We supply control sets to a large maker of model aircraft, boats and teaching robots, whose contract with us is reviewed every year.
We need a 9 g micro servo: a small electric positioner that turns a splined output to the angle that a receiver commands.

1. 500,000 a year.
2. It must fit our tray, which closes round the body and leaves an opening of 23 × 12.5 mm. Two 2 mm screws at 28 mm pitch hold it. Allow at most 18 mm below the mounting face, 16 mm above it with no horn fitted, and 36 mm overall length.
3. Mass 9 g, without lead and horns.
4. Hold 0.5 kg at a 10 mm radius. Stall torque at 6 V at least 0.15 N m.
5. Running speed, unloaded at 6 V: 60° in 0.10 s.
6. 180° of controlled travel. A fault must not turn the output more than 110° from neutral.
7. Output to the standard 21-tooth, 4.8 mm horn spline. It takes a 5 N side pull at its end, and a 30 N push when a horn is fitted. Supply single, double and cross horns with all screws.
8. At most 2° of rock at the horn while holding.
9. 6 V supply, 4.4 W when stalled. Three-core lead of at least 240 mm with a JR plug (2.54 mm pitch).
10. Protection to IP42.
11. A jammed linkage must not burn it out.
12. Line rejects must open and close again with hand tools.

The maker runs a general small-products works, with moulding, toolmaking, presses, turning, milling, gear cutting, die casting and electronics assembly. It buys motors, fasteners, springs, bearings and wire from trade suppliers.

---

**What speed and torque leave for the ratio**

The rated load is 0.5 kg × 9.81 × 0.010 m = 0.049 N m. The tray opening allows a body of about 22.7 × 12.2 mm. With walls of about 1 mm, a 10 mm motor fills the width, so I take a flat can of 10 × 8 × 12 mm. That type gives 1.2 mN m stalled and 29,000 rpm free at 6 V.

- Speed: 60° in 0.10 s is 100 rpm, so the ratio may be at most 29,000 / 100 = 290.
- Torque: at an estimated 60 % efficiency, it must be at least 0.15 / (0.0012 × 0.6) = 208.

I take 262:1, from 9:47, 7:28, 7:27 and 8:26 teeth. It gives 0.0012 × 262 × 0.6 = 0.19 N m stalled and 29,000 / 262 = 111 rpm, or 60° in 0.090 s.

**Four gear stages in 22.7 mm**

| Choice | Taken | Alternative | Why it loses |
|---|---|---|---|
| Gear axes | Zigzag between two axes | Each stage on its own axis | In a row, the centres alone add up to 5.6 + 3 × 6.0 = 23.6 mm, longer than the body |
| Stages | Four | Three of 7:45 | At 6 mm centres the module falls to 12 / 52 = 0.23. The pinion's pitch circle is then 1.6 mm, which leaves almost no root wall round a 1.2 mm pin |
| Gear material | Acetal, about 0.8 g in all | Brass | 0.8 × 8.5 / 1.41 = 4.8 g, which adds 4.0 g to a 9 g servo |
| Output bearing | Plain collar | Ball bearing 5 × 8 × 2.5 | Only 2.15 mm lies between the teeth and the tower top, and the stop lug needs part of it |
| Closing | Four screws | Welded seams | A reject could not be opened |

The length adds up as tower radius 5.9 + centres 6.0 and 5.6 + half the motor 4.0 = 21.5 mm. About 1.2 mm remains for the end wall and play. The potentiometer hangs under the output, so it reads the output angle with no gear between them.

**Teeth that bear a stall**

The last wheel's working radius is 6.0 × 26 / 34 = 4.59 mm. Its tooth force is 0.049 / 0.00459 = 11 N at rated load and 41 N stalled. Faces grow with the load: 0.9, 0.9, 1.75 and 4.05 mm. The first mesh uses a stock brass pinion of module 0.2. The others have module 0.35 and pressure angles of 27 to 28°, which thicken the tooth roots.

On the last mesh, force over face and module is 41 / (4.05 × 0.35) = 29 MPa. With tooth shape and root notch I estimate a peak near 105 MPa, for short stalls only. Acetal yields at 65 to 70 MPa and bears a higher peak only locally and briefly, so this sum leaves no margin, nor do the 83 MPa at the 0.15 N m asked for. The last pair needs a stronger material before release, then a stall test. A blow on the horn can strip the train. Metal gears would break the 9 g limit, so this stays open: the buyer must say what blow to allow for.

Backlash falls from 0.05 mm in the fast meshes to 0.02 mm in the last, whose play reaches the horn undivided.

**An output carried by the case**

The 4.9 mm journal runs in a 4.98 mm collar. Below, the output sits on the potentiometer's 1.2 mm hardened shaft, which runs in a boss of the deck. The potentiometer's housing therefore takes little of the load.

At rated load the teeth put about 8 N on the collar and the 5 N side pull about 7 N. On 4.9 × 1.15 mm of bearing that is 15 / 5.6 = 2.7 MPa.

A 30 N push on the spline goes through the hub of gear 2 into the deck boss. Even on the pinion's root ring alone (1.26 mm²) it makes 24 MPa. The D socket leaves 0.3 mm over the shaft's end, so the push reaches the potentiometer only as friction of the fit.

A lug on the output gear meets ribs in the tower 98° either side of neutral. At stall it presses with 47 N on 1.47 mm², or 32 MPa. The lug stands on top of the wheel, because a cover lowered over the gears can't reach beneath it.

**Current, wires and seams**

The bridge transistors carry 2.9 A or more, against 0.74 A stalled and about 1.4 A when the running motor is reversed. The board is 12 × 9.8 mm and lies beside the motor. Two wires run from it under the motor to the terminals. The lead leaves through a notch 1.0 mm high, which squeezes its 1.2 mm cores by a sixth. Stepped lips, 0.5 mm high, keep coarse dirt out of both seams.

**Pieces and processes**

At 500,000 a year every plastic piece of our own is moulded, labels and board apart.

| Piece | Material | Process | What it asks of the shape |
|---|---|---|---|
| Top cover, middle case, bottom cover | Clear ABS | Injection moulding | Draft of 0.5 to 0.6°, walls near 1 mm |
| Gears 1 to 3, output gear | Acetal | Injection moulding | Three pin gates, sunk in wells |
| Three horns | PA6 | Injection moulding | 1° draft on the hub |
| Two labels | PET | Die cutting | Flat foil |
| Board | FR4 | Etched, placed, reflowed | Two layers |
| Motor, potentiometer, motor pinion, gear pin, screws, lead, plug | Various | Bought | Standard types |

ABS shrinks by about 0.5 %, which is 0.03 mm on a 6 mm centre distance. Acetal would move it by about 0.12 mm. The clear grade also shows the gears without opening the case.

**Assembly and rework**

1. Press the pinion on the motor and the pin into the deck.
2. Push the motor in from below, then snap in the potentiometer.
3. Drop gears 1, 2 and 3 on from above and grease them. Back the potentiometer from below and push on the output gear.
4. Lower the top cover.
5. Slide the board, with its lead, over the potentiometer's legs and solder it through the open bottom.
6. Close the bottom cover, drive four 1 × 20 mm screws from below, test, and stick on the labels.

Four screws open it again.

**Check against the brief**

| Need | Verdict |
|---|---|
| 500,000 a year | Processes suit it: no own piece is machined singly. Output isn't shown: cavities and press hours for 10 × 500,000 = 5 million mouldings, and assembly time, must be worked out |
| Tray and room | Met as drawn: 22.7 × 12.4 mm over the labels, with only 0.05 mm a side to spare there, so the case width still needs a tolerance; 15.9 of 18 mm below the mounting face, 14.1 of 16 above; 32.4 of 36 long; holes at 28 |
| 9 g | To be tested: bought parts 4.4 g, case about 2.9, gears 0.8, board 0.3, so about 8.4 g, which leaves 0.6 g for labels, grease and scatter |
| 0.5 kg at 10 mm; 0.15 N m stalled | To be tested: 0.19 N m by calculation, but the last pair needs a stronger material to bear it; tooth life is open |
| 60° in 0.10 s | To be tested: 0.090 s at the motor's free speed, before gear friction |
| Travel and stops | Stop angle met: 98° each way, against 110°. The potentiometer covers 220°, but the 180° hang on the controller's program, still to be written. Stops struck at full speed: the rotor's impact is to be worked out and tested |
| Spline, 5 N and 30 N | Spline (21 teeth, 4.8 mm), horns and screws met; loads by calculation, to be tested |
| 2° of rock | To be tested: about 1.5° estimated from teeth, bores and bearings as drawn. Journal and collar at the loose end of their bands add about 0.8°, and gear 3's bore at its loose end about 0.5°, which makes 2.8°, so all three bands must be narrowed |
| 4.4 W, lead | Met: 6 V × 0.74 A = 4.4 W; 270 mm with JR plug |
| IP42 | To be tested, above all at the lead notch and the collar, where a leak would call for a seal |
| Jammed linkage | To be tested: there is no fuse or current sensor, so the controller's program, which is still to be written, must fall to 40 % duty after 3 s. The motor's temperature at the 4.4 × 0.4² = 0.7 W left has to be worked out |
| Rework | Met: four cross-recess screws |

Two more weak spots remain. Small gears need close moulding: bores within a few hundredths, and axes in zones of 0.085 to 0.095 mm. A few servos in a hundred may still run rough, so moulds are tuned on first shots and every servo is tested for current. And only about 0.24 mm of plastic stands between the motor pocket and its neighbouring screw holes at the lower seam, which must be watched on those shots; if it doesn't fill, those holes must shrink.

design.py (build123d, millimetres) builds the pieces and their assembly, and ends with product, the parts list, where each made piece names the folder of its shop programs. Its other words: bodies: what moves as one, the first standing still; joins: how the copies of a body hold; joints: a tree, each at 0 in the pose drawn; couples: gears, screws, belts and cables; cables: drawn only; order: each copy with the way it comes from, and how far; show: about six seconds of the product at work; beside: lies by the product; yearly: how many are made in a year; spec: the ratings, loads, sizes and flows of such a product; drives: what moves each axis; tools: tool points with their payload; tolerances: datums, sizes and fits that matter, by piece. Part 1 of 2:

FILE: design.py
"""9 g micro servo: a brushed motor turns a 21-tooth spline through four spur stages (262:1), and a potentiometer reads it."""
import math
from collections import namedtuple

from build123d import *


# Case
CASE_L, CASE_W, CASE_R = 22.7, 12.2, 0.7
EDGE_R = 0.3
WALL, TOWER_WALL = 1.05, 0.9
DRAFT, ROUND_DRAFT, STEEP_DRAFT = 0.5, 0.6, 1.0
LOWER_SEAM_Z, UPPER_SEAM_Z, TOP_Z, TOWER_Z = 5.0, 15.9, 22.5, 26.8
MIDDLE_Z = (LOWER_SEAM_Z + UPPER_SEAM_Z) / 2
DECK_Z, CEILING_Z, ROOF_Z = UPPER_SEAM_Z - WALL, TOP_Z - WALL, TOWER_Z - TOWER_WALL  # undersides
TOWER_R, LOBE_R = 5.9, 2.9
EAR_SPAN, EAR_W, EAR_T, EAR_R = 32.4, 12.0, 2.4, 0.6
EAR_PITCH, EAR_HOLE_D, EAR_SLOT_W = 28.0, 2.4, 1.4
LIP_INSET, LIP_H = 0.5, 0.5  # stepped lip at both seams
FIT, END_FLOAT = 0.05, 0.15  # play a side at lips and pockets, and play along the axes
PRESS, SHAFT_PRESS = 0.03, 0.01  # interference in the deck's seats, and of gears on their steel shafts
LEAD_IN = 0.2  # chamfer at the mouths of seats
RIB_W = 0.7
MARK_DEPTH = 0.06
FIELD_X, FIELD_L, FIELD_W = 7.0, 5.8, 8.6  # label field on the flat top
GATE_X, DIMPLE_D, DIMPLE_DEPTH, GATE_D = -1.6, 1.3, 0.15, 0.7
LABEL_L, LABEL_H, LABEL_R, LABEL_T = 17.4, 10.4, 0.8, 0.1

# Case screws
SCREW_PITCH_X, SCREW_PITCH_Y = 19.9, 9.3
SCREW_D, SCREW_L, SCREW_THREAD_L, SCREW_LEAD = 1.0, 20.0, 5.0, 0.35
SCREW_HEAD_D, SCREW_HEAD_H = 1.8, 0.7
SCREW_SEAT_Z, SCREW_SEAT_D = 0.8, 1.9
SCREW_CLEAR_D, SCREW_PILOT_D = 1.15, 0.85
CORE_PIN_TAPER = 0.06  # on the radius
COLUMN_R = 1.45

# Gear train, from the motor to the output. shift is the pinion's; the wheel's teeth fill its gaps but for the backlash, in mm.
# The first pinion is a stock one; the moulded stages have coarse, steep teeth, and faces in step with their loads.
# Contact ratios are 1.33, 1.20, 1.22 and 1.20. With the play taken up they are 1.26, 1.13, 1.15 and 1.10.
# The fast meshes have room for the moulder's scatter; the slow ones, whose play reaches the horn (1.5 deg with the bearings), are close.
Stage = namedtuple("Stage", "pinion wheel module angle centres shift pinion_tip_d wheel_tip_d backlash")
CENTRES = 6.0
STAGES = [
    Stage(9, 47, 0.2, 20, 5.6, 0.5, 2.36, 9.6, 0.05),
    Stage(7, 28, 0.35, 28, CENTRES, 0.55, 3.38, 9.96, 0.05),
    Stage(7, 27, 0.35, 27, CENTRES, 0.55, 3.4, 10.0, 0.03),
    Stage(8, 26, 0.35, 28, CENTRES, 0.35, 3.66, 9.7, 0.02),
]
TIP_CLEARANCE, WHEEL_ROOM = 0.06, 0.15  # from a wheel's tips to its mate's roots, and to the case
OUTPUT_X = -5.4
PIN_X = OUTPUT_X + CENTRES
MOTOR_X = PIN_X + STAGES[0].centres
GEAR_Z = [16.1, 17.3, 18.55, 20.6]  # undersides of gears 1, 2, 3 and the output gear; with all end float taken up the wheels stay 0.15 apart
FACE_W = [0.9, 0.9, 1.75, 4.05]
THRUST_GAP = END_FLOAT / 3  # under, between and over the two gears of each axis
RELIEF_D = 9.9  # in the ceiling over gear 3
RUN, BORE_CHAMFER = 0.03, 0.1  # running play on the diameter, and the bores' lead-in
PIN_D, PIN_PRESS, PIN_PLAY = 1.2, 0.02, 0.01  # tight in the deck, a push fit in the top cover
PIN_L, PIN_Z, PIN_BOSS_D, PIN_SEAT_Z = 12.0, 14.1, 2.8, 24.9
THRUST_BOSS_D = 3.6  # on the deck under gear 2
WEB_D, WEB_HUB_D, WEB_DEPTH = 7.2, 4.2, 0.25  # dished web of gear 3
GATE_RING_D, GATES, WELL_D, WELL_DEPTH, PIP_D, PIP_H = 6.7, 3, 1.0, 0.25, 0.45, 0.15  # pin gates under each wheel
MOTOR_PINION_Z, MOTOR_PINION_L = 15.9, 1.8

# Output: standard 21T micro servo spline, 4.8 across
SPLINE_TEETH, SPLINE_D, SPLINE_ROOT_D, SPLINE_LAND = 21, 4.8, 4.3, 0.2  # land: share of the pitch
TIP_Z, TIP_CHAMFER = 30.0, 0.35
JOURNAL_D, JOURNAL_PLAY = 4.9, 0.08
BEARING_D = JOURNAL_D + JOURNAL_PLAY
COLLAR_D, COLLAR_Z = 7.3, 25.45
THRUST_D = 5.9
HORN_PILOT_D, HORN_PILOT_DEPTH = 1.6, 4.6
SOCKET_DEPTH, SOCKET_ROUND_L, SHAFT_FLAT = 4.0, 2.0, 0.35  # D socket for the potentiometer shaft
SOCKET_SPARE = 0.3  # over the shaft's end and its step, so that a push on the spline reaches neither
CORING_D, CORING_HUB_D, CORING_DEPTH = 5.2, 3.2, 2.4
TRAVEL, OVERTRAVEL = 90, 8  # each way: the controller's range, and on to the stops
LUG_GAP, LUG_ANGLE, STOP_ANGLE = 0.1, 60, 26  # side room and width of the stop lug, and width of a stop rib
STOP_Z = GEAR_Z[3] + FACE_W[3] + END_FLOAT  # underside of the ribs; the lug meets one on 1.5 mm2, with 32 MPa at stall

# Moulded sizes that set the meshes: the band under and over the drawn diameter, and the zone that an axis lies in
RUN_BAND, LONG_RUN_BAND = [-0.025, 0.04], [-0.025, 0.06]  # running bores, and the long one of gear 3
EVEN_BAND, COLLAR_BAND = [-0.04, 0.04], [-0.035, 0.06]  # seats, socket and journal, and the output's collar
PIN_ZONE, AXIS_ZONE = 0.085, 0.095  # the gear pin's axis, and the other two

# Motor: flat can type M10, 10 x 8 x 12
MOTOR_D, MOTOR_FLATS, MOTOR_L, MOTOR_CAP_L, MOTOR_SHEET = 10.0, 8.0, 12.0, 1.4, 0.35
MOTOR_BUSH_D, MOTOR_BUSH_H, MOTOR_BOSS_D, MOTOR_BOSS_H = 4.0, 0.8, 3.4, 0.8
MOTOR_SHAFT_D, ARMATURE_D, ARMATURE_L, COMMUTATOR_D = 1.0, 6.6, 6.5, 2.0
MOTOR_END_Z, MOTOR_PINION_BORE = DECK_Z - MOTOR_L, MOTOR_SHAFT_D - SHAFT_PRESS
TERMINAL_Y, TERMINAL_W, TERMINAL_T, TERMINAL_L = 3.5, 1.0, 0.2, 1.5
PARTITION_Z, PARTITION_T = 11.5, 1.1  # wall beside the motor
MOTOR_RIB_PITCH, MOTOR_RIB_Z = 4.5, 6.6  # two round ribs inside the end wall, which take up its draft

# Potentiometer
POT_D, POT_H, POT_BUSH_D, POT_BUSH_H, POT_SHOULDER_D = 9.0, 3.4, 2.8, 0.5, 2.0
POT_SHAFT_D, POT_ROTOR_D, POT_ROTOR_T = 1.2, 5.6, 0.8
POT_SEAT_Z = DECK_Z + POT_BUSH_H + 2 * FIT  # floor of the seat for its bush
HOOK_W, HOOK_T, HOOK_GAP, HOOK_ROOT, BARB, BARB_H = 2.4, 0.7, 0.45, 2.4, 0.4, 0.9  # two snap hooks
LEG_X, LEG_PITCH, LEG_W, LEG_T, LEG_HOLE_D = 0.8, 2.0, 0.6, 0.3, 0.8
POT_RIB_X, RIB_BITE = (-3.5, -1.5, -7.2), 0.04  # three pairs of ribs seat the board; the first two also grip the potentiometer's flanks

# Board, with the bridge toward the bottom cover
BOARD_X0, BOARD_X1, BOARD_W, BOARD_T, BOARD_CORNER = -10.0, 2.0, 9.8, 0.8, 2.7
BOARD_Z = LOWER_SEAM_Z + LIP_H + END_FLOAT
BOARD_TOP_Z = BOARD_Z + BOARD_T
LEAD_PAD_X, LEAD_PAD_PITCH, MOTOR_PAD_Y, WIRE_HOLE_D = -8.4, 1.5, 3.7, 0.7
BOARD_REST_Y = 4.3

# Lead and plug: standard JR servo plug for 0.64 square pins at 2.54 pitch
CORE_D, MOTOR_WIRE_D = 1.2, 0.7
NOTCH_H = 1.0  # squeezes the insulation by a sixth
LEAD_Z = LOWER_SEAM_Z - NOTCH_H / 2
PLUG_L, PLUG_W, PLUG_T, PLUG_GRIP_L, PLUG_STEP, PLUG_KEY = 14.0, 7.9, 2.6, 5.0, 0.1, 0.6
PLUG_PITCH, PLUG_MOUTH, PLUG_CELL, PLUG_NOSE, CONTACT_L, CONTACT_BORE = 2.54, 0.9, 1.6, 0.8, 10.0, 0.64
PLUG_WINDOW_X, PLUG_WINDOW_L, PLUG_LATCH_L, PLUG_SLIT, PLUG_DIMPLE_D = 8.5, 2.0, 3.0, 0.25, 0.7
RUN_IN_L, HANK_R, HANK_TURNS, HANK_PITCH, RUN_OUT_L = 30.0, 8.3, 4.5, 1.25, 2.0  # 270 of lead, wound in a hank
HANK_X = -CASE_L / 2 - RUN_IN_L

# Horns, supplied loose
HUB_D, HUB_H, ARM_T, ARM_WIDE_W, ARM_NARROW_W, ARM_TIP_W = 7.0, 4.0, 1.4, 6.8, 5.6, 3.8
HORN_GRIP = 0.04  # the socket is this much smaller across than the spline, so a horn stays on without its screw
HUB_SOCKET_DEPTH, HUB_HOLE_D, HUB_RECESS_D, HUB_RECESS_DEPTH = 2.5, 2.2, 4.6, 0.6
ARM_HOLE_D, ARM_FIRST_HOLE, ARM_HOLE_PITCH = 1.0, 4.5, 2.0
LOOSE_SCREW_D, HORN_SCREW_L, MOUNT_SCREW_L = 2.0, 5.0, 8.0
HORN_POINT_L, MOUNT_POINT_L, POINT_SHARE = 0.7, 1.6, 1 / 3  # share: of the diameter, left at the tip
HORN_HEAD_D, FLANGE_D, FLANGE_T, LOOSE_HEAD_H = 3.6, 4.6, 0.4, 1.4
KIT_X = 32.0

UP = (Align.CENTER, Align.CENTER, Align.MIN)
DOWN = (Align.CENTER, Align.CENTER, Align.MAX)
SLOPE, ROUND_SLOPE = math.tan(math.radians(DRAFT)), math.tan(math.radians(ROUND_DRAFT))
SCREW_PLACES = [(i * SCREW_PITCH_X / 2, j * SCREW_PITCH_Y / 2) for i in (-1, 1) for j in (-1, 1)]
LEG_PLACES = [(LEG_X, k * LEG_PITCH) for k in (-1, 0, 1)]
LEAD_PADS = [(LEAD_PAD_X, k * LEAD_PAD_PITCH) for k in (-1, 0, 1)]  # signal, plus, ground
MOTOR_PADS = [(LEG_X, k * MOTOR_PAD_Y) for k in (1, -1)]
# Ejector marks on the inner faces of the top cover: x, y either side, height, diameter
EJECTOR_MARKS = [(7.7, 2.5, CEILING_Z, 2.4), (1.0, 4.0, CEILING_Z + MARK_DEPTH, 1.6), (OUTPUT_X, 4.35, ROOF_Z, 1.0), (13.3, 3.6, UPPER_SEAM_Z, 1.6), (-13.3, 3.6, UPPER_SEAM_Z, 1.6)]


def level(z):
    return Plane.XY.offset(z)


def polar(r, degrees):
    return r * math.cos(math.radians(degrees)), r * math.sin(math.radians(degrees))


# Sketches
def case_outline(z, inset=0.0):
    with BuildSketch(level(z)) as outline:
        RectangleRounded(CASE_L - 2 * inset, CASE_W - 2 * inset, CASE_R - inset)
    return outline.sketch


def room_outline(z, inset=WALL, column=COLUMN_R):
    """The inside of the walls, less the four screw columns."""
    with BuildSketch(level(z)) as inside:
        Rectangle(CASE_L - 2 * inset, CASE_W - 2 * inset)
        with GridLocations(SCREW_PITCH_X + 2 * column, SCREW_PITCH_Y + 2 * column, 2, 2):
            RectangleRounded(4 * column, 4 * column, column, mode=Mode.SUBTRACT)
    return inside.sketch


def lip_outline(z):
    """Four tongues between the columns, which enter the rebate of the piece above."""
    with BuildSketch(level(z)) as lip:
        add(room_outline(0, LIP_INSET, COLUMN_R + FIT))
        Rectangle(CASE_L - 2 * WALL, CASE_W - 2 * WALL, mode=Mode.SUBTRACT)
    return lip.sketch


def tower_outline(z, inset=0.0):
    with BuildSketch(level(z)) as tower:
        with Locations((OUTPUT_X, 0)):
            Circle(TOWER_R - inset)
        with Locations((PIN_X, 0)):
            Circle(LOBE_R - inset)
        fillet([v for v in tower.vertices() if abs(v.Y) > 0.5], EDGE_R + 0.1)
    return tower.sketch


def sector(z, x, inner, outer, start, sweep):
    with BuildSketch(level(z)) as ring:
        with BuildLine():
            arcs = [CenterArc((x, 0), r, start, sweep) for r in (inner, outer)]
            for end in (0, 1):
                Line(arcs[0] @ end, arcs[1] @ end)
        make_face()
    return ring.sketch


def tip_radius(stage, wheel):
    return (stage.wheel_tip_d if wheel else stage.pinion_tip_d) / 2


def involute(angle):
    return math.tan(angle) - angle


def gear_outline(z, stage, wheel):
    """Involute teeth; each root is one arc, tangent to both flanks. The first tooth stands on +x."""
    count, both, pressure = stage.wheel if wheel else stage.pinion, stage.pinion + stage.wheel, math.radians(stage.angle)
    pitch, base = 360 / count, stage.module * count / 2 * math.cos(pressure)
    tip, root = tip_radius(stage, wheel), stage.centres - tip_radius(stage, not wheel) - TIP_CLEARANCE

    # Tooth thickness on the base circle, in base modules
    thickness = math.pi / 2 + 2 * stage.shift * math.tan(pressure) + stage.pinion * involute(pressure)
    if wheel:
        working = math.acos(stage.module * both / 2 * math.cos(pressure) / stage.centres)
        thickness = math.pi + both * (involute(working) - stage.backlash / (2 * stage.centres)) - thickness

    def half_width(r):
        return math.degrees(thickness / count - involute(math.acos(min(base / r, 1))))

    # The root arc ends at the flank's foot: on the radial part inside the base circle, or else on the involute
    gap = math.radians(pitch / 2 - half_width(base))
    foot = root * math.cos(gap) / (1 - math.sin(gap))
    if foot > base:
        root_r = 0
        for _ in range(20):
            root_r = base * math.radians(pitch / 2 - half_width(root + root_r))
        foot = math.hypot(base, math.sqrt((root + root_r) ** 2 - base ** 2) - root_r)

    start = max(base, foot)
    flank = [start + (tip - start) * share for share in (0, 0.1, 0.35, 0.65, 1)]
    with BuildSketch(level(z)) as teeth:
        with BuildLine():
            for middle in (k * pitch for k in range(count)):
                for side in (-1, 1):
                    points = [polar(r, middle + side * half_width(r)) for r in flank]
                    Spline(*points)
                    if foot < start:
                        Line(polar(foot, middle + side * half_width(foot)), points[0])
                ThreePointArc(polar(tip, middle - half_width(tip)), polar(tip, middle), polar(tip, middle + half_width(tip)))
                ThreePointArc(polar(foot, middle + half_width(foot)), polar(root, middle + pitch / 2), polar(foot, middle + pitch - half_width(foot)))
        make_face()
    return teeth.sketch


def spline_outline(z, under=0.0):
    pitch, land = 360 / SPLINE_TEETH, SPLINE_LAND / 2
    tooth = [(SPLINE_D, -land), (SPLINE_D, land), (SPLINE_ROOT_D, 0.5 - land), (SPLINE_ROOT_D, 0.5 + land)]
    with BuildSketch(level(z)) as serration:
        Polygon(*[polar((d - under) / 2, (k + share) * pitch) for k in range(SPLINE_TEETH) for d, share in tooth], align=None)
    return serration.sketch


def flatted(z, d, flat):
    """A shaft's section with one flat, which faces +x at that distance from the axis."""
    with BuildSketch(level(z)) as section:
        Circle(d / 2)
        with Locations((flat + d / 2, 0)):
            Rectangle(d, d, mode=Mode.SUBTRACT)
    return section.sketch


def room(seam_z, floor_z):
    """The hollow of a case piece, drafted from its open side."""
    with BuildPart() as hollow:
        extrude(room_outline(seam_z), floor_z - seam_z)
        draft(hollow.faces() - hollow.faces().filter_by(Plane.XY), level(seam_z), math.copysign(DRAFT, floor_z - seam_z))
    return hollow.part


def motor_outline(z, inset=0.0):
    with BuildSketch(level(z)) as can:
        Circle(MOTOR_D / 2 - inset)
        Rectangle(MOTOR_FLATS - 2 * inset, 2 * MOTOR_D, mode=Mode.INTERSECT)
    return can.sketch


def motor_pocket(z, play):
    """The round sides of the can, cut into the side walls and the two columns beside it."""
    with BuildSketch(level(z)) as pocket:
        with Locations((MOTOR_X, 0)):
            Circle(MOTOR_D / 2 + FIT / 2 + play)
            Rectangle(MOTOR_FLATS - 2 * FIT, 2 * MOTOR_D, mode=Mode.INTERSECT)
    return pocket.sketch


# Case
def make_top_cover():
    with BuildPart() as cover:
        extrude(case_outline(UPPER_SEAM_Z), TOP_Z - UPPER_SEAM_Z, taper=DRAFT)
        fillet(cover.edges().group_by(Axis.Z)[-1], EDGE_R)
        extrude(tower_outline(CEILING_Z), TOWER_Z - CEILING_Z, taper=ROUND_DRAFT)
        fillet(cover.edges().group_by(Axis.Z)[-1], EDGE_R)

        # Ears: standard micro servo mounting, two slotted holes at 28 pitch
        with BuildPart():
            with BuildSketch(level(UPPER_SEAM_Z)):
                RectangleRounded(EAR_SPAN, EAR_W, EAR_R)
                with GridLocations(EAR_PITCH, 0, 2, 1):
                    Circle(EAR_HOLE_D / 2, mode=Mode.SUBTRACT)
                with GridLocations(EAR_SPAN, 0, 2, 1):
                    Rectangle(EAR_SPAN - EAR_PITCH, EAR_SLOT_W, mode=Mode.SUBTRACT)
            ears = extrude(amount=EAR_T, taper=DRAFT)
            fillet(ears.edges().group_by(Axis.Z)[-1], EDGE_R)

        # Gear room, rebate for the lip, and reliefs for the wheels
        add(room(UPPER_SEAM_Z, CEILING_Z), mode=Mode.SUBTRACT)
        extrude(tower_outline(CEILING_Z, TOWER_WALL), ROOF_Z - CEILING_Z, taper=ROUND_DRAFT, mode=Mode.SUBTRACT)
        extrude(room_outline(UPPER_SEAM_Z, LIP_INSET - FIT), LIP_H + END_FLOAT, mode=Mode.SUBTRACT)
        with BuildSketch(level(UPPER_SEAM_Z)):
            with Locations((OUTPUT_X, 0)):
                Circle(TOWER_R - TOWER_WALL + (CEILING_Z - UPPER_SEAM_Z) * ROUND_SLOPE)
        extrude(amount=CEILING_Z - UPPER_SEAM_Z, taper=ROUND_DRAFT, mode=Mode.SUBTRACT)
        for k, x in ((1, OUTPUT_X), (2, PIN_X)):
            depth = GEAR_Z[k + 1] - UPPER_SEAM_Z
            with BuildSketch(level(UPPER_SEAM_Z)):
                with Locations((x, 0)):
                    Circle(tip_radius(STAGES[k], True) + WHEEL_ROOM + depth * ROUND_SLOPE)
            extrude(amount=depth, taper=ROUND_DRAFT, mode=Mode.SUBTRACT)
        with Locations((PIN_X, 0, CEILING_Z)):
            Cylinder(RELIEF_D / 2, MARK_DEPTH, align=UP, mode=Mode.SUBTRACT)

        # Output bearing, and a stop rib on either side of it
        with Locations((OUTPUT_X, 0, COLLAR_Z)):
            Cylinder(COLLAR_D / 2, ROOF_Z - COLLAR_Z, align=UP)
            Cylinder(BEARING_D / 2, TOWER_Z - COLLAR_Z, align=UP, mode=Mode.SUBTRACT)
            Cone(BEARING_D / 2 + LEAD_IN, BEARING_D / 2, LEAD_IN, align=UP, mode=Mode.SUBTRACT)
        stop = 180 - TRAVEL - OVERTRAVEL - LUG_ANGLE / 2
        for start in (stop - STOP_ANGLE, -stop):
            extrude(sector(STOP_Z, OUTPUT_X, THRUST_D / 2 + LUG_GAP, TOWER_R - TOWER_WALL / 2, start, STOP_ANGLE), ROOF_Z - STOP_Z, dir=(0, 0, 1))

        # Seat for the top of the gear pin
        with Locations((PIN_X, 0, COLLAR_Z)):
            Cylinder(LOBE_R - TOWER_WALL / 3, ROOF_Z - COLLAR_Z, align=UP)
        with Locations((PIN_X, 0, PIN_SEAT_Z)):
            Cylinder(PIN_BOSS_D / 2, COLLAR_Z - PIN_SEAT_Z, align=UP)
            Cylinder((PIN_D + PIN_PLAY) / 2, PIN_Z + PIN_L + END_FLOAT - PIN_SEAT_Z, align=UP, mode=Mode.SUBTRACT)
            Cone(PIN_D / 2 + LEAD_IN, PIN_D / 2, LEAD_IN, align=UP, mode=Mode.SUBTRACT)

        # Pilot holes for the case screws
        with Locations(*[(x, y, UPPER_SEAM_Z) for x, y in SCREW_PLACES]):
            Cone(SCREW_PILOT_D / 2, SCREW_PILOT_D / 2 - CORE_PIN_TAPER, TOP_Z - TOWER_WALL - UPPER_SEAM_Z, align=UP, mode=Mode.SUBTRACT)
            Cone(SCREW_CLEAR_D / 2, SCREW_PILOT_D / 2 - CORE_PIN_TAPER, SCREW_LEAD, align=UP, mode=Mode.SUBTRACT)

        # Label field, gate dimple and ejector marks
        with Locations((FIELD_X, 0, TOP_Z)):
            Box(FIELD_L, FIELD_W, MARK_DEPTH, align=DOWN, mode=Mode.SUBTRACT)
        with BuildSketch(level(TOWER_Z)):
            with Locations((GATE_X, 0)):
                Circle(DIMPLE_D / 2)
                Circle(GATE_D / 2, mode=Mode.SUBTRACT)
        extrude(amount=-DIMPLE_DEPTH, mode=Mode.SUBTRACT)
        for x, y, z, d in EJECTOR_MARKS:
            with Locations((x, y, z), (x, -y, z)):
                Cylinder(d / 2, MARK_DEPTH, align=UP, mode=Mode.SUBTRACT)
    return cover.part


def make_middle_case():
    with BuildPart() as case:
        extrude(case_outline(LOWER_SEAM_Z), UPPER_SEAM_Z - LOWER_SEAM_Z, taper=DRAFT)
        add(room(LOWER_SEAM_Z, DECK_Z), mode=Mode.SUBTRACT)
        extrude(room_outline(LOWER_SEAM_Z, LIP_INSET - FIT), LIP_H + END_FLOAT, mode=Mode.SUBTRACT)
        extrude(lip_outline(UPPER_SEAM_Z), LIP_H)

        # Motor pocket: the flats of the can lie between a partition and two ribs on the end wall
        extrude(motor_pocket(LOWER_SEAM_Z, (DECK_Z - LOWER_SEAM_Z) * ROUND_SLOPE), DECK_Z - LOWER_SEAM_Z, taper=ROUND_DRAFT, mode=Mode.SUBTRACT)
        with BuildSketch(level(DECK_Z)):
            with Locations((MOTOR_X - MOTOR_FLATS / 2 - FIT / 2 - PARTITION_T / 2, 0)):
                Rectangle(PARTITION_T, CASE_W - WALL)
        extrude(amount=PARTITION_Z - DECK_Z, taper=DRAFT)
        with BuildSketch(level(DECK_Z)):
            with Locations((MOTOR_X + MOTOR_FLATS / 2 + RIB_W / 2, 0)):
                with GridLocations(0, MOTOR_RIB_PITCH, 1, 2):
                    Circle(RIB_W / 2)
        extrude(amount=MOTOR_RIB_Z - DECK_Z)

        # Ribs beside the potentiometer; the board lies against their ends
        with BuildSketch(level(DECK_Z)):
            with Locations(*[(x, 0) for x in POT_RIB_X]):
                with GridLocations(0, POT_D - 2 * RIB_BITE + WALL, 1, 2):
                    Rectangle(RIB_W, WALL)
        extrude(amount=BOARD_TOP_Z - DECK_Z, taper=DRAFT)

        # Windows for its hooks, which catch on top of the deck
        with BuildSketch(level(DECK_Z)):
            with Locations((OUTPUT_X, 0)):
                with GridLocations(0, POT_D + FIT - HOOK_T - HOOK_GAP, 1, 2):
                    Rectangle(HOOK_W + 2 * END_FLOAT, HOOK_T + HOOK_GAP + FIT)
        extrude(amount=WALL, mode=Mode.SUBTRACT)

        # Boss for the gear pin
        boss_top = GEAR_Z[0] - THRUST_GAP
        with Locations((PIN_X, 0, PIN_Z - WALL)):
            Cylinder(PIN_BOSS_D / 2, boss_top - PIN_Z + WALL, align=UP)
        with Locations((PIN_X, 0, boss_top)):
            Cylinder((PIN_D - PIN_PRESS) / 2, boss_top - PIN_Z, align=DOWN, mode=Mode.SUBTRACT)
            Cone((PIN_D - PIN_PRESS) / 2, (PIN_D + LEAD_IN) / 2, LEAD_IN, align=DOWN, mode=Mode.SUBTRACT)

        # Lower bearing of the output: the potentiometer shaft runs in this boss, and a push on the spline ends on it, through gear 2
        with BuildSketch(level(UPPER_SEAM_Z)):
            with Locations((OUTPUT_X, 0)):
                Circle(THRUST_BOSS_D / 2)
            with Locations((PIN_X, 0)):
                Circle(tip_radius(STAGES[0], True) + WHEEL_ROOM, mode=Mode.SUBTRACT)
        extrude(amount=GEAR_Z[1] - THRUST_GAP - UPPER_SEAM_Z)
        with Locations((OUTPUT_X, 0, POT_SEAT_Z)):
            Cylinder((POT_SHAFT_D + RUN) / 2, GEAR_Z[1] - POT_SEAT_Z, align=UP, mode=Mode.SUBTRACT)
            Cone((POT_SHAFT_D + RUN) / 2 + LEAD_IN, (POT_SHAFT_D + RUN) / 2, LEAD_IN, align=UP, mode=Mode.SUBTRACT)

        # Seats in the deck for the bushes of motor and potentiometer
        for x, d, top_z in ((MOTOR_X, MOTOR_BUSH_D - PRESS, UPPER_SEAM_Z), (OUTPUT_X, POT_BUSH_D - PRESS, POT_SEAT_Z)):
            with Locations((x, 0, DECK_Z)):
                Cylinder(d / 2, top_z - DECK_Z, align=UP, mode=Mode.SUBTRACT)
                Cone(d / 2 + LEAD_IN, d / 2, LEAD_IN, align=UP, mode=Mode.SUBTRACT)

        # Screw holes, narrowest halfway, where the two core pins meet
        waist, mouth, half = SCREW_CLEAR_D / 2 - FIT / 2, SCREW_CLEAR_D / 2 - FIT / 2 + CORE_PIN_TAPER, MIDDLE_Z - LOWER_SEAM_Z
        with Locations(*[(x, y, MIDDLE_Z) for x, y in SCREW_PLACES]):
            Cone(waist, mouth, half, align=UP, mode=Mode.SUBTRACT)
            Cone(mouth, waist, half, align=DOWN, mode=Mode.SUBTRACT)
    return case.part


def make_bottom_cover():
    with BuildPart() as cover:
        extrude(case_outline(LOWER_SEAM_Z), -LOWER_SEAM_Z, taper=DRAFT)
        fillet(cover.edges().group_by(Axis.Z)[0], EDGE_R)
        add(room(LOWER_SEAM_Z, WALL), mode=Mode.SUBTRACT)
        extrude(lip_outline(LOWER_SEAM_Z), LIP_H)
        extrude(motor_pocket(MOTOR_END_Z - LEAD_IN, FIT), LOWER_SEAM_Z + LIP_H, mode=Mode.SUBTRACT)

        # Notch that grips the lead
        with Locations((-CASE_L / 2, 0, LOWER_SEAM_Z - NOTCH_H)):
            Box(3 * WALL, 3 * CORE_D + 2 * FIT, NOTCH_H + LIP_H, align=UP, mode=Mode.SUBTRACT)

        # A ring under the motor and two rests under the board keep both from dropping
        with BuildSketch(level(WALL)):
            with Locations((MOTOR_X, 0)):
                Circle(MOTOR_BOSS_D / 2)
                Circle(MOTOR_BOSS_D / 2 - RIB_W, mode=Mode.SUBTRACT)
        extrude(amount=MOTOR_END_Z - MOTOR_BOSS_H - END_FLOAT - WALL)
        rest_w = CASE_W / 2 - WALL - BOARD_REST_Y + LEAD_IN
        with BuildSketch(level(WALL)):
            with Locations((POT_RIB_X[0], 0)):
                with GridLocations(0, 2 * BOARD_REST_Y + rest_w, 1, 2):
                    Rectangle(WALL, rest_w)
        extrude(amount=LOWER_SEAM_Z + LIP_H - WALL, taper=DRAFT)

        # Counterbored screw holes
        with Locations(*SCREW_PLACES):
            Cylinder(SCREW_SEAT_D / 2, SCREW_SEAT_Z, align=UP, mode=Mode.SUBTRACT)
            Cylinder(SCREW_CLEAR_D / 2, LOWER_SEAM_Z, align=UP, mode=Mode.SUBTRACT)
    return cover.part


def make_label():
    with BuildPart() as label:
        with BuildSketch():
            RectangleRounded(LABEL_L, LABEL_H, LABEL_R)
        extrude(amount=LABEL_T)
    return label.part


# Gears, each standing on z = 0
def make_motor_pinion():
    with BuildPart() as pinion:
        extrude(gear_outline(0, STAGES[0], False), MOTOR_PINION_L)
        Cylinder(MOTOR_PINION_BORE / 2, MOTOR_PINION_L, align=UP, mode=Mode.SUBTRACT)
    return pinion.part


def gate_wells():
    """Sunk in the underside of a wheel, so that what is left of each torn gate stays below the running face."""
    with BuildPart() as wells:
        with PolarLocations(GATE_RING_D / 2, GATES):
            Cylinder(WELL_D / 2, WELL_DEPTH, align=UP)
            with Locations((0, 0, WELL_DEPTH)):
                Cylinder(PIP_D / 2, PIP_H, align=DOWN, mode=Mode.SUBTRACT)
    return wells.part


def compound_gear(k, shaft_d):
    """The wheel of stage k under the pinion of the next stage, which reaches up to what lies above it."""
    height = [*GEAR_Z, PIN_SEAT_Z][k + 2] - GEAR_Z[k] - THRUST_GAP
    with BuildPart() as gear:
        extrude(gear_outline(0, STAGES[k], True), FACE_W[k])
        extrude(gear_outline(FACE_W[k], STAGES[k + 1], False), height - FACE_W[k])
        if FACE_W[k] > WALL + WEB_DEPTH:
            with BuildSketch(level(FACE_W[k])):
                Circle(WEB_D / 2)
                Circle(WEB_HUB_D / 2, mode=Mode.SUBTRACT)
            extrude(amount=-WEB_DEPTH, mode=Mode.SUBTRACT)
        add(gate_wells(), mode=Mode.SUBTRACT)
        Cylinder((shaft_d + RUN) / 2, height, align=UP, mode=Mode.SUBTRACT)
        Cone((shaft_d + RUN) / 2 + BORE_CHAMFER, (shaft_d + RUN) / 2, BORE_CHAMFER, align=UP, mode=Mode.SUBTRACT)
    return gear.part


def make_gear_1():
    return compound_gear(0, PIN_D)


def make_gear_2():
    return compound_gear(1, POT_SHAFT_D)


def make_gear_3():
    return compound_gear(2, PIN_D)


def make_output_gear():
    face, shoulder, height = FACE_W[3], TOWER_Z - GEAR_Z[3], TIP_Z - GEAR_Z[3]
    thrust = COLLAR_Z - THRUST_GAP - GEAR_Z[3]
    with BuildPart() as gear:
        extrude(spline_outline(shoulder), height - shoulder)
        with BuildSketch(Plane.XZ):
            Polygon((SPLINE_D / 2 - TIP_CHAMFER, height), (SPLINE_D / 2 + TIP_CHAMFER, height - 2 * TIP_CHAMFER), (SPLINE_D / 2 + TIP_CHAMFER, height), align=None)
        revolve(axis=Axis.Z, mode=Mode.SUBTRACT)
        Cylinder(JOURNAL_D / 2, shoulder, align=UP)
        Cylinder(THRUST_D / 2, thrust, align=UP)
        extrude(gear_outline(0, STAGES[3], True), face)
        add(gate_wells(), mode=Mode.SUBTRACT)

        # Stop lug, opposite the mesh: under the collar from the journal outward, and outside it up to the roof
        for inner, top in ((JOURNAL_D / 2, thrust), (COLLAR_D / 2 + LUG_GAP, ROOF_Z - END_FLOAT - GEAR_Z[3])):
            extrude(sector(face, 0, inner, tip_radius(STAGES[3], True), 180 - LUG_ANGLE / 2, LUG_ANGLE), top - face, dir=(0, 0, 1))

        # Coring and D socket below, pilot for the horn screw above. The socket's flat stands proud, so the shaft has no play in it.
        with BuildSketch():
            Circle(CORING_D / 2)
            Circle(CORING_HUB_D / 2, mode=Mode.SUBTRACT)
        extrude(amount=CORING_DEPTH, mode=Mode.SUBTRACT)
        socket_d = POT_SHAFT_D - SHAFT_PRESS
        extrude(flatted(0, socket_d, SHAFT_FLAT - PRESS), SOCKET_DEPTH, mode=Mode.SUBTRACT)
        Cylinder(socket_d / 2, SOCKET_ROUND_L + SOCKET_SPARE, align=UP, mode=Mode.SUBTRACT)
        Cone(socket_d / 2 + BORE_CHAMFER, socket_d / 2, LEAD_IN, align=UP, mode=Mode.SUBTRACT)
        with Locations((0, 0, height)):
            Cylinder(HORN_PILOT_D / 2, HORN_PILOT_DEPTH, align=DOWN, mode=Mode.SUBTRACT)
            Cone(HORN_PILOT_D / 2, HORN_PILOT_D / 2 + LEAD_IN, LEAD_IN, align=DOWN, mode=Mode.SUBTRACT)
    return gear.part


def make_gear_pin():
    with BuildPart() as pin:
        Cylinder(PIN_D / 2, PIN_L, align=UP)
        chamfer(pin.edges().filter_by(GeomType.CIRCLE), PIN_D / 10)
    return pin.part


# Motor, with its front face on z = 0
def make_motor_can():
    can_l = MOTOR_L - MOTOR_CAP_L
    with BuildPart() as can:
        extrude(motor_outline(0), -can_l)
        fillet(can.edges().group_by(Axis.Z)[-1], EDGE_R)
        Cylinder(MOTOR_BUSH_D / 2, MOTOR_BUSH_H, align=UP)
        with Locations((0, 0, -MOTOR_SHEET)):
            Cylinder(MOTOR_FLATS / 2 - MOTOR_SHEET, can_l, align=DOWN, mode=Mode.SUBTRACT)
        Cylinder((MOTOR_SHAFT_D + RUN) / 2, MOTOR_L, mode=Mode.SUBTRACT)
    return can.part


def make_motor_end_cap():
    with BuildPart() as cap:
        extrude(motor_outline(-MOTOR_L), MOTOR_CAP_L)
        with Locations((0, 0, -MOTOR_L)):
            Cylinder(MOTOR_BOSS_D / 2, MOTOR_BOSS_H, align=DOWN)
            Cylinder((MOTOR_SHAFT_D + RUN) / 2, MOTOR_CAP_L, align=UP, mode=Mode.SUBTRACT)
    return cap.part


def make_motor_terminal():
    with BuildPart() as terminal:
        Box(TERMINAL_T, TERMINAL_W, TERMINAL_L, align=DOWN)
        fillet(terminal.edges().filter_by(Axis.X).group_by(Axis.Z)[0], EDGE_R)
    return terminal.part


def make_motor_rotor():
    stack_z = -MOTOR_SHEET - 1 - ARMATURE_L
    with BuildPart() as rotor:
        with BuildSketch(level(stack_z)):
            Circle(ARMATURE_D / 2)
            with PolarLocations(ARMATURE_D / 2, 3):
                Rectangle(ARMATURE_D / 2, WALL, mode=Mode.SUBTRACT)
        extrude(amount=ARMATURE_L)
        with Locations((0, 0, MOTOR_CAP_L - MOTOR_L + FIT)):
            Cylinder(COMMUTATOR_D / 2, MOTOR_L - MOTOR_CAP_L - MOTOR_SHEET - 2 * FIT, align=UP)
        with Locations((0, 0, FIT - MOTOR_L)):
            Cylinder(MOTOR_SHAFT_D / 2, MOTOR_PINION_Z + MOTOR_PINION_L - MOTOR_END_Z - FIT, align=UP)
    return rotor.part


# Potentiometer, with its front face on z = 0
def make_potentiometer():
    with BuildPart() as body:
        with BuildSketch():
            Circle(POT_D / 2)
            Rectangle(POT_D / 2, POT_D, align=(Align.MIN, Align.CENTER))
        extrude(amount=-POT_H)
        chamfer(body.edges().group_by(Axis.Z)[-1], EDGE_R)
        Cylinder(POT_BUSH_D / 2, POT_BUSH_H, align=UP)
        with Locations((0, 0, -POT_H / 2)):
            Cylinder(POT_ROTOR_D / 2 + LEAD_IN, POT_ROTOR_T + 2 * FIT, mode=Mode.SUBTRACT)
        Cylinder((POT_SHOULDER_D + RUN) / 2, 2 * POT_H, mode=Mode.SUBTRACT)

        # A snap hook on each flank, freed from the housing by a slot
        flank, catch = POT_D / 2, WALL + 2 * FIT
        with GridLocations(0, POT_D - HOOK_T - HOOK_GAP, 1, 2):
            Box(HOOK_W + HOOK_GAP, HOOK_T + HOOK_GAP, HOOK_ROOT, align=DOWN, mode=Mode.SUBTRACT)
        with BuildSketch(Plane.YZ):
            Polygon((flank - HOOK_T, -POT_H), (flank, -POT_H), (flank, catch), (flank + BARB, catch),
                    (flank - LEAD_IN, catch + BARB_H), (flank - HOOK_T, catch + BARB_H), align=None)
            mirror(about=Plane.YZ)
        extrude(amount=HOOK_W / 2, both=True)
    return body.part


def make_potentiometer_shaft():
    socket_z = GEAR_Z[3] - DECK_Z
    with BuildPart() as shaft:
        Cylinder(POT_SHAFT_D / 2, socket_z + SOCKET_ROUND_L, align=UP)
        extrude(flatted(socket_z, POT_SHAFT_D, SHAFT_FLAT), SOCKET_DEPTH - SOCKET_SPARE)
        chamfer(shaft.edges().group_by(Axis.Z)[-1], BORE_CHAMFER)
        with Locations((0, 0, -POT_H)):
            Cylinder(POT_SHOULDER_D / 2, POT_H + POT_BUSH_H, align=UP)
        with Locations((0, 0, -POT_H / 2)):
            Cylinder(POT_ROTOR_D / 2, POT_ROTOR_T)
    return shaft.part


def make_potentiometer_leg():
    root_x, top_z, tip_z = POT_D / 2, WALL - POT_H, BOARD_Z - RIB_W - DECK_Z
    outer_x = LEG_X - OUTPUT_X + LEG_T / 2
    with BuildPart() as leg:
        with BuildSketch(Plane.XZ):
            Polygon((root_x, top_z), (root_x, top_z - LEG_T), (outer_x - LEG_T, top_z - LEG_T), (outer_x - LEG_T, tip_z), (outer_x, tip_z), (outer_x, top_z), align=None)
        extrude(amount=LEG_W / 2, both=True)
        fillet(leg.edges().filter_by(Axis.Y).group_by(Axis.X)[-1].sort_by(Axis.Z)[-1], LEG_T)
        chamfer(leg.edges().filter_by(Axis.X).group_by(Axis.Z)[0], LEAD_IN)
    return leg.part


def make_board():
    with BuildPart() as board:
        with BuildSketch() as outline:
            with Locations(((BOARD_X0 + BOARD_X1) / 2, 0)):
                Rectangle(BOARD_X1 - BOARD_X0, BOARD_W)
            chamfer(outline.vertices().group_by(Axis.X)[0], BOARD_CORNER)
            with Locations(*LEG_PLACES):
                Circle(LEG_HOLE_D / 2, mode=Mode.SUBTRACT)
            with Locations(*LEAD_PADS, *MOTOR_PADS):
                Circle(WIRE_HOLE_D / 2, mode=Mode.SUBTRACT)
        extrude(amount=BOARD_T)
    return board.part


# Plug, with its rear face on x = 0
def make_plug_housing():
    along = (Align.MIN, Align.CENTER, Align.CENTER)
    with BuildPart() as plug:
        Box(PLUG_L, PLUG_W, PLUG_T, align=along)
        chamfer(plug.edges().filter_by(Axis.X).group_by(Axis.Z)[0], PLUG_KEY)
        chamfer(plug.edges().group_by(Axis.X)[-1], LEAD_IN)
        Box(PLUG_GRIP_L, PLUG_W + 2 * PLUG_STEP, PLUG_T + 2 * PLUG_STEP, align=along)
        with GridLocations(0, PLUG_PITCH, 1, 3):
            Box(PLUG_L - PLUG_NOSE, PLUG_CELL, PLUG_CELL, align=along, mode=Mode.SUBTRACT)
            Box(PLUG_L, PLUG_MOUTH, PLUG_MOUTH, align=along, mode=Mode.SUBTRACT)
        chamfer([e for w in plug.faces().sort_by(Axis.X)[-1].inner_wires() for e in w.edges()], EDGE_R)

        # A window and a latch tongue for each contact below, and the gate dimple on the grip above
        with BuildSketch(level(-PLUG_T / 2)):
            with GridLocations(0, PLUG_PITCH, 1, 3):
                with Locations((PLUG_WINDOW_X - PLUG_LATCH_L, 0)):
                    Rectangle(PLUG_LATCH_L + PLUG_WINDOW_L, PLUG_CELL, align=along[:2])
                    Rectangle(PLUG_LATCH_L, PLUG_CELL - 2 * PLUG_SLIT, align=along[:2], mode=Mode.SUBTRACT)
        extrude(amount=PLUG_T / 2, mode=Mode.SUBTRACT)
        with Locations((PLUG_GRIP_L * 2 / 3, 0, PLUG_T / 2 + PLUG_STEP)):
            Cylinder(PLUG_DIMPLE_D / 2, DIMPLE_DEPTH, align=DOWN, mode=Mode.SUBTRACT)
    return plug.part


def make_plug_contact():
    along = (Align.MAX, Align.CENTER, Align.CENTER)
    with BuildPart() as contact:
        with Locations((PLUG_L - PLUG_NOSE, 0, 0)):
            Box(CONTACT_L, PLUG_CELL, PLUG_CELL, align=along)
            Box(CONTACT_L - PLUG_PITCH, CONTACT_BORE, CONTACT_BORE, align=along, mode=Mode.SUBTRACT)
    return contact.part


# Horns, lying on their outer face with the spline socket up
def horn(arms):
    """arms: the direction of each arm, its number of holes and its width at the hub."""
    with BuildPart() as part:
        for direction, holes, root_w in arms:
            reach = ARM_FIRST_HOLE + (holes - 1) * ARM_HOLE_PITCH
            with BuildSketch(Plane.XY.rotated((0, 0, direction))):
                with BuildLine():
                    Polyline((reach, ARM_TIP_W / 2), (0, root_w / 2), (0, -root_w / 2), (reach, -ARM_TIP_W / 2))
                    ThreePointArc((reach, -ARM_TIP_W / 2), (reach + ARM_TIP_W / 2, 0), (reach, ARM_TIP_W / 2))
                make_face()
                with Locations(*[(ARM_FIRST_HOLE + k * ARM_HOLE_PITCH, 0) for k in range(holes)]):
                    Circle(ARM_HOLE_D / 2, mode=Mode.SUBTRACT)
            extrude(amount=ARM_T)
        with BuildSketch():
            Circle(HUB_D / 2)
        extrude(amount=HUB_H, taper=STEEP_DRAFT)
        fillet(part.edges().group_by(Axis.Z)[-1], EDGE_R)
        extrude(spline_outline(HUB_H, HORN_GRIP), -HUB_SOCKET_DEPTH, mode=Mode.SUBTRACT)
        with Locations((0, 0, HUB_H)):
            Cone(SPLINE_D / 2 - 2 * LEAD_IN, SPLINE_D / 2 + LEAD_IN, 3 * LEAD_IN, align=DOWN, mode=Mode.SUBTRACT)
        Cylinder(HUB_HOLE_D / 2, HUB_H, align=UP, mode=Mode.SUBTRACT)
        Cylinder(HUB_RECESS_D / 2, HUB_RECESS_DEPTH, align=UP, mode=Mode.SUBTRACT)
    return part.part


def make_single_horn():
    return horn([(0, 6, ARM_NARROW_W)])


def make_double_horn():
    return horn([(0, 6, ARM_WIDE_W), (180, 6, ARM_WIDE_W)])


def make_cross_horn():
    return horn([(0, 7, ARM_WIDE_W), (180, 6, ARM_NARROW_W), (90, 2, ARM_TIP_W), (270, 2, ARM_TIP_W)])


# Self-tapping screws with a cross recess: the head stands on z = 0, the shank points down
def tapping_screw(d, length, point_l, head_d, head_h, flange_d=0.0):
    with BuildPart() as screw:
        Cylinder(head_d / 2, head_h, align=UP)
        fillet(screw.edges().group_by(Axis.Z)[-1], head_h / 2)
        if flange_d:
            Cylinder(flange_d / 2, FLANGE_T, align=UP)
        Cylinder(d / 2, length - point_l, align=DOWN)
        with Locations((0, 0, -length)):
            Cone(POINT_SHARE * d / 2, d / 2, point_l, align=UP)
        with Locations((0, 0, head_h)):
            for turn in (0, 90):
                Box(0.6 * head_d, 0.15 * head_d, 0.6 * head_h, rotation=(0, 0, turn), align=DOWN, mode=Mode.SUBTRACT)
    return screw.part


def make_case_screw():
    return tapping_screw(SCREW_D, SCREW_L, SCREW_LEAD, SCREW_HEAD_D, SCREW_HEAD_H)


def make_horn_screw():
    return tapping_screw(LOOSE_SCREW_D, HORN_SCREW_L, HORN_POINT_L, HORN_HEAD_D, LOOSE_HEAD_H)


def make_mounting_screw():
    return tapping_screw(LOOSE_SCREW_D, MOUNT_SCREW_L, MOUNT_POINT_L, HORN_HEAD_D, LOOSE_HEAD_H, FLANGE_D)


# Places
def pinion_turn(stage, wheel_turn, toward_pinion):
    """The angle at which a pinion meshes with its wheel; toward_pinion is its direction from the wheel's axis."""
    return (toward_pinion + 180 + 180 / stage.pinion + (toward_pinion - wheel_turn) * stage.wheel / stage.pinion) % 360


GEAR_3_TURN = pinion_turn(STAGES[3], 0, 0)
GEAR_2_TURN = pinion_turn(STAGES[2], GEAR_3_TURN, 180)
GEAR_1_TURN = pinion_turn(STAGES[1], GEAR_2_TURN, 0)
MOTOR_TURN = pinion_turn(STAGES[0], GEAR_1_TURN, 0)


PLUG_PLACE = Pos(HANK_X + RUN_OUT_L, -2 * HANK_R, PLUG_T / 2 + PLUG_STEP)
LABEL_PLACE = Pos(0, (MIDDLE_Z - LOWER_SEAM_Z) * SLOPE - CASE_W / 2, MIDDLE_Z) * Rot(90 - DRAFT, 0, 0)
MOTOR_PLACE, POT_PLACE = Pos(MOTOR_X, 0, DECK_Z), Pos(OUTPUT_X, 0, DECK_Z)
KIT_PLACE = Pos(KIT_X, 0, 0) * Rot(0, 0, -90)


def lying(head_d, shank_l):
    """A loose screw that rests on the rim of its head and on the end of its shank, where the point begins."""
    lean = math.atan((head_d - LOOSE_SCREW_D) / 2 / shank_l)
    return Pos(0, 0, head_d / 2 * math.cos(lean)) * Rot(0, 90 - math.degrees(lean), 0)


def lead_core(k, colour):
    """One core of the ribbon: from its pad on the board, through the notch and round the hank to its contact in the plug."""
    through = [["case", [*LEAD_PADS[k + 1], BOARD_Z], [-0.6, 0, -0.8]]]
    through += [["case", [-CASE_L / 2 - out, k * CORE_D, LEAD_Z], [-1, 0, 0]] for out in (0, RUN_IN_L / 4)]
    steps = round(6 * HANK_TURNS)
    for step in range(steps + 1):
        turns = HANK_TURNS * step / steps
        x, y = polar(HANK_R + k * CORE_D, 90 + 360 * turns)
        through.append(["case", [HANK_X + x, y - HANK_R, CORE_D / 2 + HANK_PITCH * (HANK_TURNS - turns)], [*polar(1, 180 + 360 * turns), 0]])
    for x in (0, PLUG_L - PLUG_NOSE - CONTACT_L):
        through.append(["case", list((PLUG_PLACE * Pos(x, -k * PLUG_PITCH, 0)).position), [1, 0, 0]])
    return {"d": CORE_D, "finish": colour, "through": through}


def motor_wire(side, colour):
    """From the board, down past the end cap and along the floor to a terminal."""
    low_z = MOTOR_END_Z - TERMINAL_L + MOTOR_WIRE_D / 2
    bend = 4 * MOTOR_WIRE_D
    return {"d": MOTOR_WIRE_D, "finish": colour, "through": [
        ["case", [LEG_X, side * MOTOR_PAD_Y, BOARD_Z], [0, 0, -1]],
        ["case", [LEG_X, side * MOTOR_PAD_Y, low_z + bend], [0, 0, -1]],
        ["case", [LEG_X + bend, side * TERMINAL_Y, low_z], [1, 0, 0]],
        ["case", [MOTOR_X - TERMINAL_T / 2, side * TERMINAL_Y, low_z], [1, 0, 0]]]}

if __name__ == "__main__":
    case_screw, label, mounting_screw = make_case_screw(), make_label(), make_mounting_screw()
    terminal, leg, contact = make_motor_terminal(), make_potentiometer_leg(), make_plug_contact()
    assembly = Compound(children=[
        make_middle_case(),  # Middle case-1
        make_top_cover(),  # Top cover-1
        make_bottom_cover(),  # Bottom cover-1
        *[Pos(x, y, SCREW_SEAT_Z) * Rot(180, 0, 0) * case_screw for x, y in SCREW_PLACES],  # Case screw
        *[Rot(0, 0, turn) * LABEL_PLACE * label for turn in (0, 180)],  # Label
        Pos(PIN_X, 0, PIN_Z) * make_gear_pin(),  # Gear pin-1
        Pos(MOTOR_X, 0, MOTOR_PINION_Z) * Rot(0, 0, MOTOR_TURN) * make_motor_pinion(),  # Motor pinion-1
        Pos(PIN_X, 0, GEAR_Z[0]) * Rot(0, 0, GEAR_1_TURN) * make_gear_1(),  # Gear 1-1
        Pos(OUTPUT_X, 0, GEAR_Z[1]) * Rot(0, 0, GEAR_2_TURN) * make_gear_2(),  # Gear 2-1
        Pos(PIN_X, 0, GEAR_Z[2]) * Rot(0, 0, GEAR_3_TURN) * make_gear_3(),  # Gear 3-1
        Pos(OUTPUT_X, 0, GEAR_Z[3]) * make_output_gear(),  # Output gear-1
        MOTOR_PLACE * make_motor_can(),  # Motor can-1
        MOTOR_PLACE * make_motor_end_cap(),  # Motor end cap-1
        *[Pos(MOTOR_X, side * TERMINAL_Y, MOTOR_END_Z) * terminal for side in (1, -1)],  # Motor terminal
        MOTOR_PLACE * make_motor_rotor(),  # Motor rotor-1
        POT_PLACE * make_potentiometer(),  # Potentiometer-1
        POT_PLACE * make_potentiometer_shaft(),  # Potentiometer shaft-1
        *[POT_PLACE * Pos(0, y, 0) * leg for _, y in LEG_PLACES],  # Potentiometer leg
        Pos(0, 0, BOARD_TOP_Z) * Rot(180, 0, 0) * make_board(),  # Board-1
        PLUG_PLACE * make_plug_housing(),  # Plug housing-1
        *[PLUG_PLACE * Pos(0, k * PLUG_PITCH, 0) * contact for k in (1, 0, -1)],  # Plug contact
        KIT_PLACE * Pos(2, 0, 0) * make_double_horn(),  # Double horn-1
        KIT_PLACE * Pos(2, 12.5, 0) * make_cross_horn(),  # Cross horn-1
        KIT_PLACE * Pos(-17, 6.2, 0) * make_single_horn(),  # Single horn-1
        KIT_PLACE * Pos(15, 6.2, 0) * lying(HORN_HEAD_D, HORN_SCREW_L - HORN_POINT_L) * make_horn_screw(),  # Horn screw-1
        *[KIT_PLACE * Pos(x, 18.5, 0) * lying(FLANGE_D, MOUNT_SCREW_L - MOUNT_POINT_L) * mounting_screw for x in (-4, 16)],  # Mounting screw
    ])

BLUE, WHITE = "#0030f0 clear plastic", "white plastic"
MOTOR = "brushed DC motor M10, 6 V 4.4 W, 29000 rpm"
POT = "servo potentiometer 5 kOhm 0.05 W, 220 degrees, snap-in, hardened 1.2 mm D shaft"
PLUG = "JR servo lead connector, 3-way plug for the 6 V supply and the signal, 3 A"
CASE_SCREWS = [f"Case screw-{n}" for n in (1, 2, 3, 4)]
LEGS = [f"Potentiometer leg-{n}" for n in (1, 2, 3)]
KIT = ["Cross horn-1", "Double horn-1", "Single horn-1", "Horn screw-1", "Mounting screw-1", "Mounting screw-2"]
ABOVE, BELOW = [0, 0, 1], [0, 0, -1]


def self_tapping(d, lead, start, end):
    return [{"male": True, "d": d, "pitch": -lead, "from": [0, 0, -start], "to": [0, 0, -end]}]


def hinge(name, x, z, **more):
    return {"name": name, "type": "hinge", "on": "case", "moves": name, "at": [x, 0, z], "axis": [0, 0, 1], **more}


def mesh(follows, drive, stage, pinion, wheel):
    return {"follows": follows, "drive": drive, "ratio": -stage.wheel / stage.pinion, "between": [pinion, wheel]}


def bore(x, z, band, **more):
    return {"at": [x, 0, z], "size": band, **more}


product = {
    "name": "9 g micro servo",
    "yearly": 500000,
    "pieces": {
        # The case is the clear grade of ABS, MABS
        "Top cover": {"folder": "top_cover", "material": "ABS", "finish": BLUE},
        "Middle case": {"folder": "middle_case", "material": "ABS", "finish": BLUE},
        "Bottom cover": {"folder": "bottom_cover", "material": "ABS", "finish": BLUE},
        "Label": {"folder": "label", "material": "PET", "finish": "black plastic"},
        # Teeth, pin and bearings carry a film of plastic-safe grease, which is not drawn
        "Gear 1": {"folder": "gear_1", "material": "acetal (POM)", "finish": WHITE},
        "Gear 2": {"folder": "gear_2", "material": "acetal (POM)", "finish": WHITE},
        "Gear 3": {"folder": "gear_3", "material": "acetal (POM)", "finish": WHITE},
        "Output gear": {"folder": "output_gear", "material": "acetal (POM)", "finish": WHITE},
        "Board": {"folder": "board", "material": "FR4", "finish": "green plastic"},
        "Single horn": {"folder": "single_horn", "material": "PA6", "finish": WHITE},
        "Double horn": {"folder": "double_horn", "material": "PA6", "finish": WHITE},
        "Cross horn": {"folder": "cross_horn", "material": "PA6", "finish": WHITE},
        "Motor pinion": {"bought": "micro motor pinion, module 0.2, 9 teeth, shift 0.5, press fit on a 1 mm shaft", "material": "brass", "finish": "brass", "grams": 0.03},
        "Gear pin": {"bought": "hardened and ground dowel pin 1.2 x 12", "material": "bearing steel 100Cr6", "finish": "steel", "grams": 0.1},
        "Case screw": {"bought": "self-tapping pan head screw 1 x 20, cross recess", "material": "steel", "finish": "nickel", "grams": 0.13,
                       "threads": self_tapping(SCREW_D, SCREW_LEAD, SCREW_L - SCREW_THREAD_L, SCREW_L)},
        "Horn screw": {"bought": "self-tapping pan head screw 2 x 5, cross recess", "material": "steel", "finish": "nickel", "grams": 0.16},
        "Mounting screw": {"bought": "self-tapping flange head screw 2 x 8, cross recess", "material": "steel", "finish": "nickel", "grams": 0.24},
        "Motor can": {"bought": MOTOR, "material": "steel", "finish": "zinc steel", "grams": 1.9},
        "Motor end cap": {"bought": MOTOR, "material": "PA6", "finish": "black plastic", "grams": 0.15},
        "Motor terminal": {"bought": MOTOR, "material": "brass", "finish": "brass"},
        "Motor rotor": {"bought": MOTOR, "material": "steel", "finish": "copper", "grams": 1.1},
        "Potentiometer": {"bought": POT, "material": "PA6", "finish": "green plastic", "grams": 0.3},
        "Potentiometer shaft": {"bought": POT, "material": "stainless steel 420", "finish": "steel", "grams": 0.25},
        "Potentiometer leg": {"bought": POT, "material": "brass", "finish": "tin", "grams": 0.015},
        "Plug housing": {"bought": PLUG, "material": "PA6", "finish": "black plastic", "grams": 0.22},
        "Plug contact": {"bought": PLUG, "material": "phosphor bronze", "finish": "gold", "grams": 0.05},
    },
    "bodies": {
        "case": ["Middle case-1"],
        "output": ["Output gear-1", "Potentiometer shaft-1"],
        "gear 3": ["Gear 3-1"],
        "gear 2": ["Gear 2-1"],
        "gear 1": ["Gear 1-1"],
        "rotor": ["Motor rotor-1", "Motor pinion-1"],
    },
    "joins": [
        ["Gear pin-1", "Middle case-1", "press"],  # a light push fit; the two blind seats keep it in
        ["Motor can-1", "Middle case-1", "press"],  # a light push fit; flats take the torque and the bottom cover keeps it in
        ["Potentiometer-1", "Middle case-1", "snap"],
        ["Motor pinion-1", "Motor rotor-1", "press"],
        ["Output gear-1", "Potentiometer shaft-1", "press"],  # a light push fit; the flat turns the shaft and the collar keeps the gear on
        *[[leg, "Board-1", "solder"] for leg in LEGS],
        ["Label-1", "Middle case-1", "glue"],
        ["Label-2", "Middle case-1", "glue"],
    ],
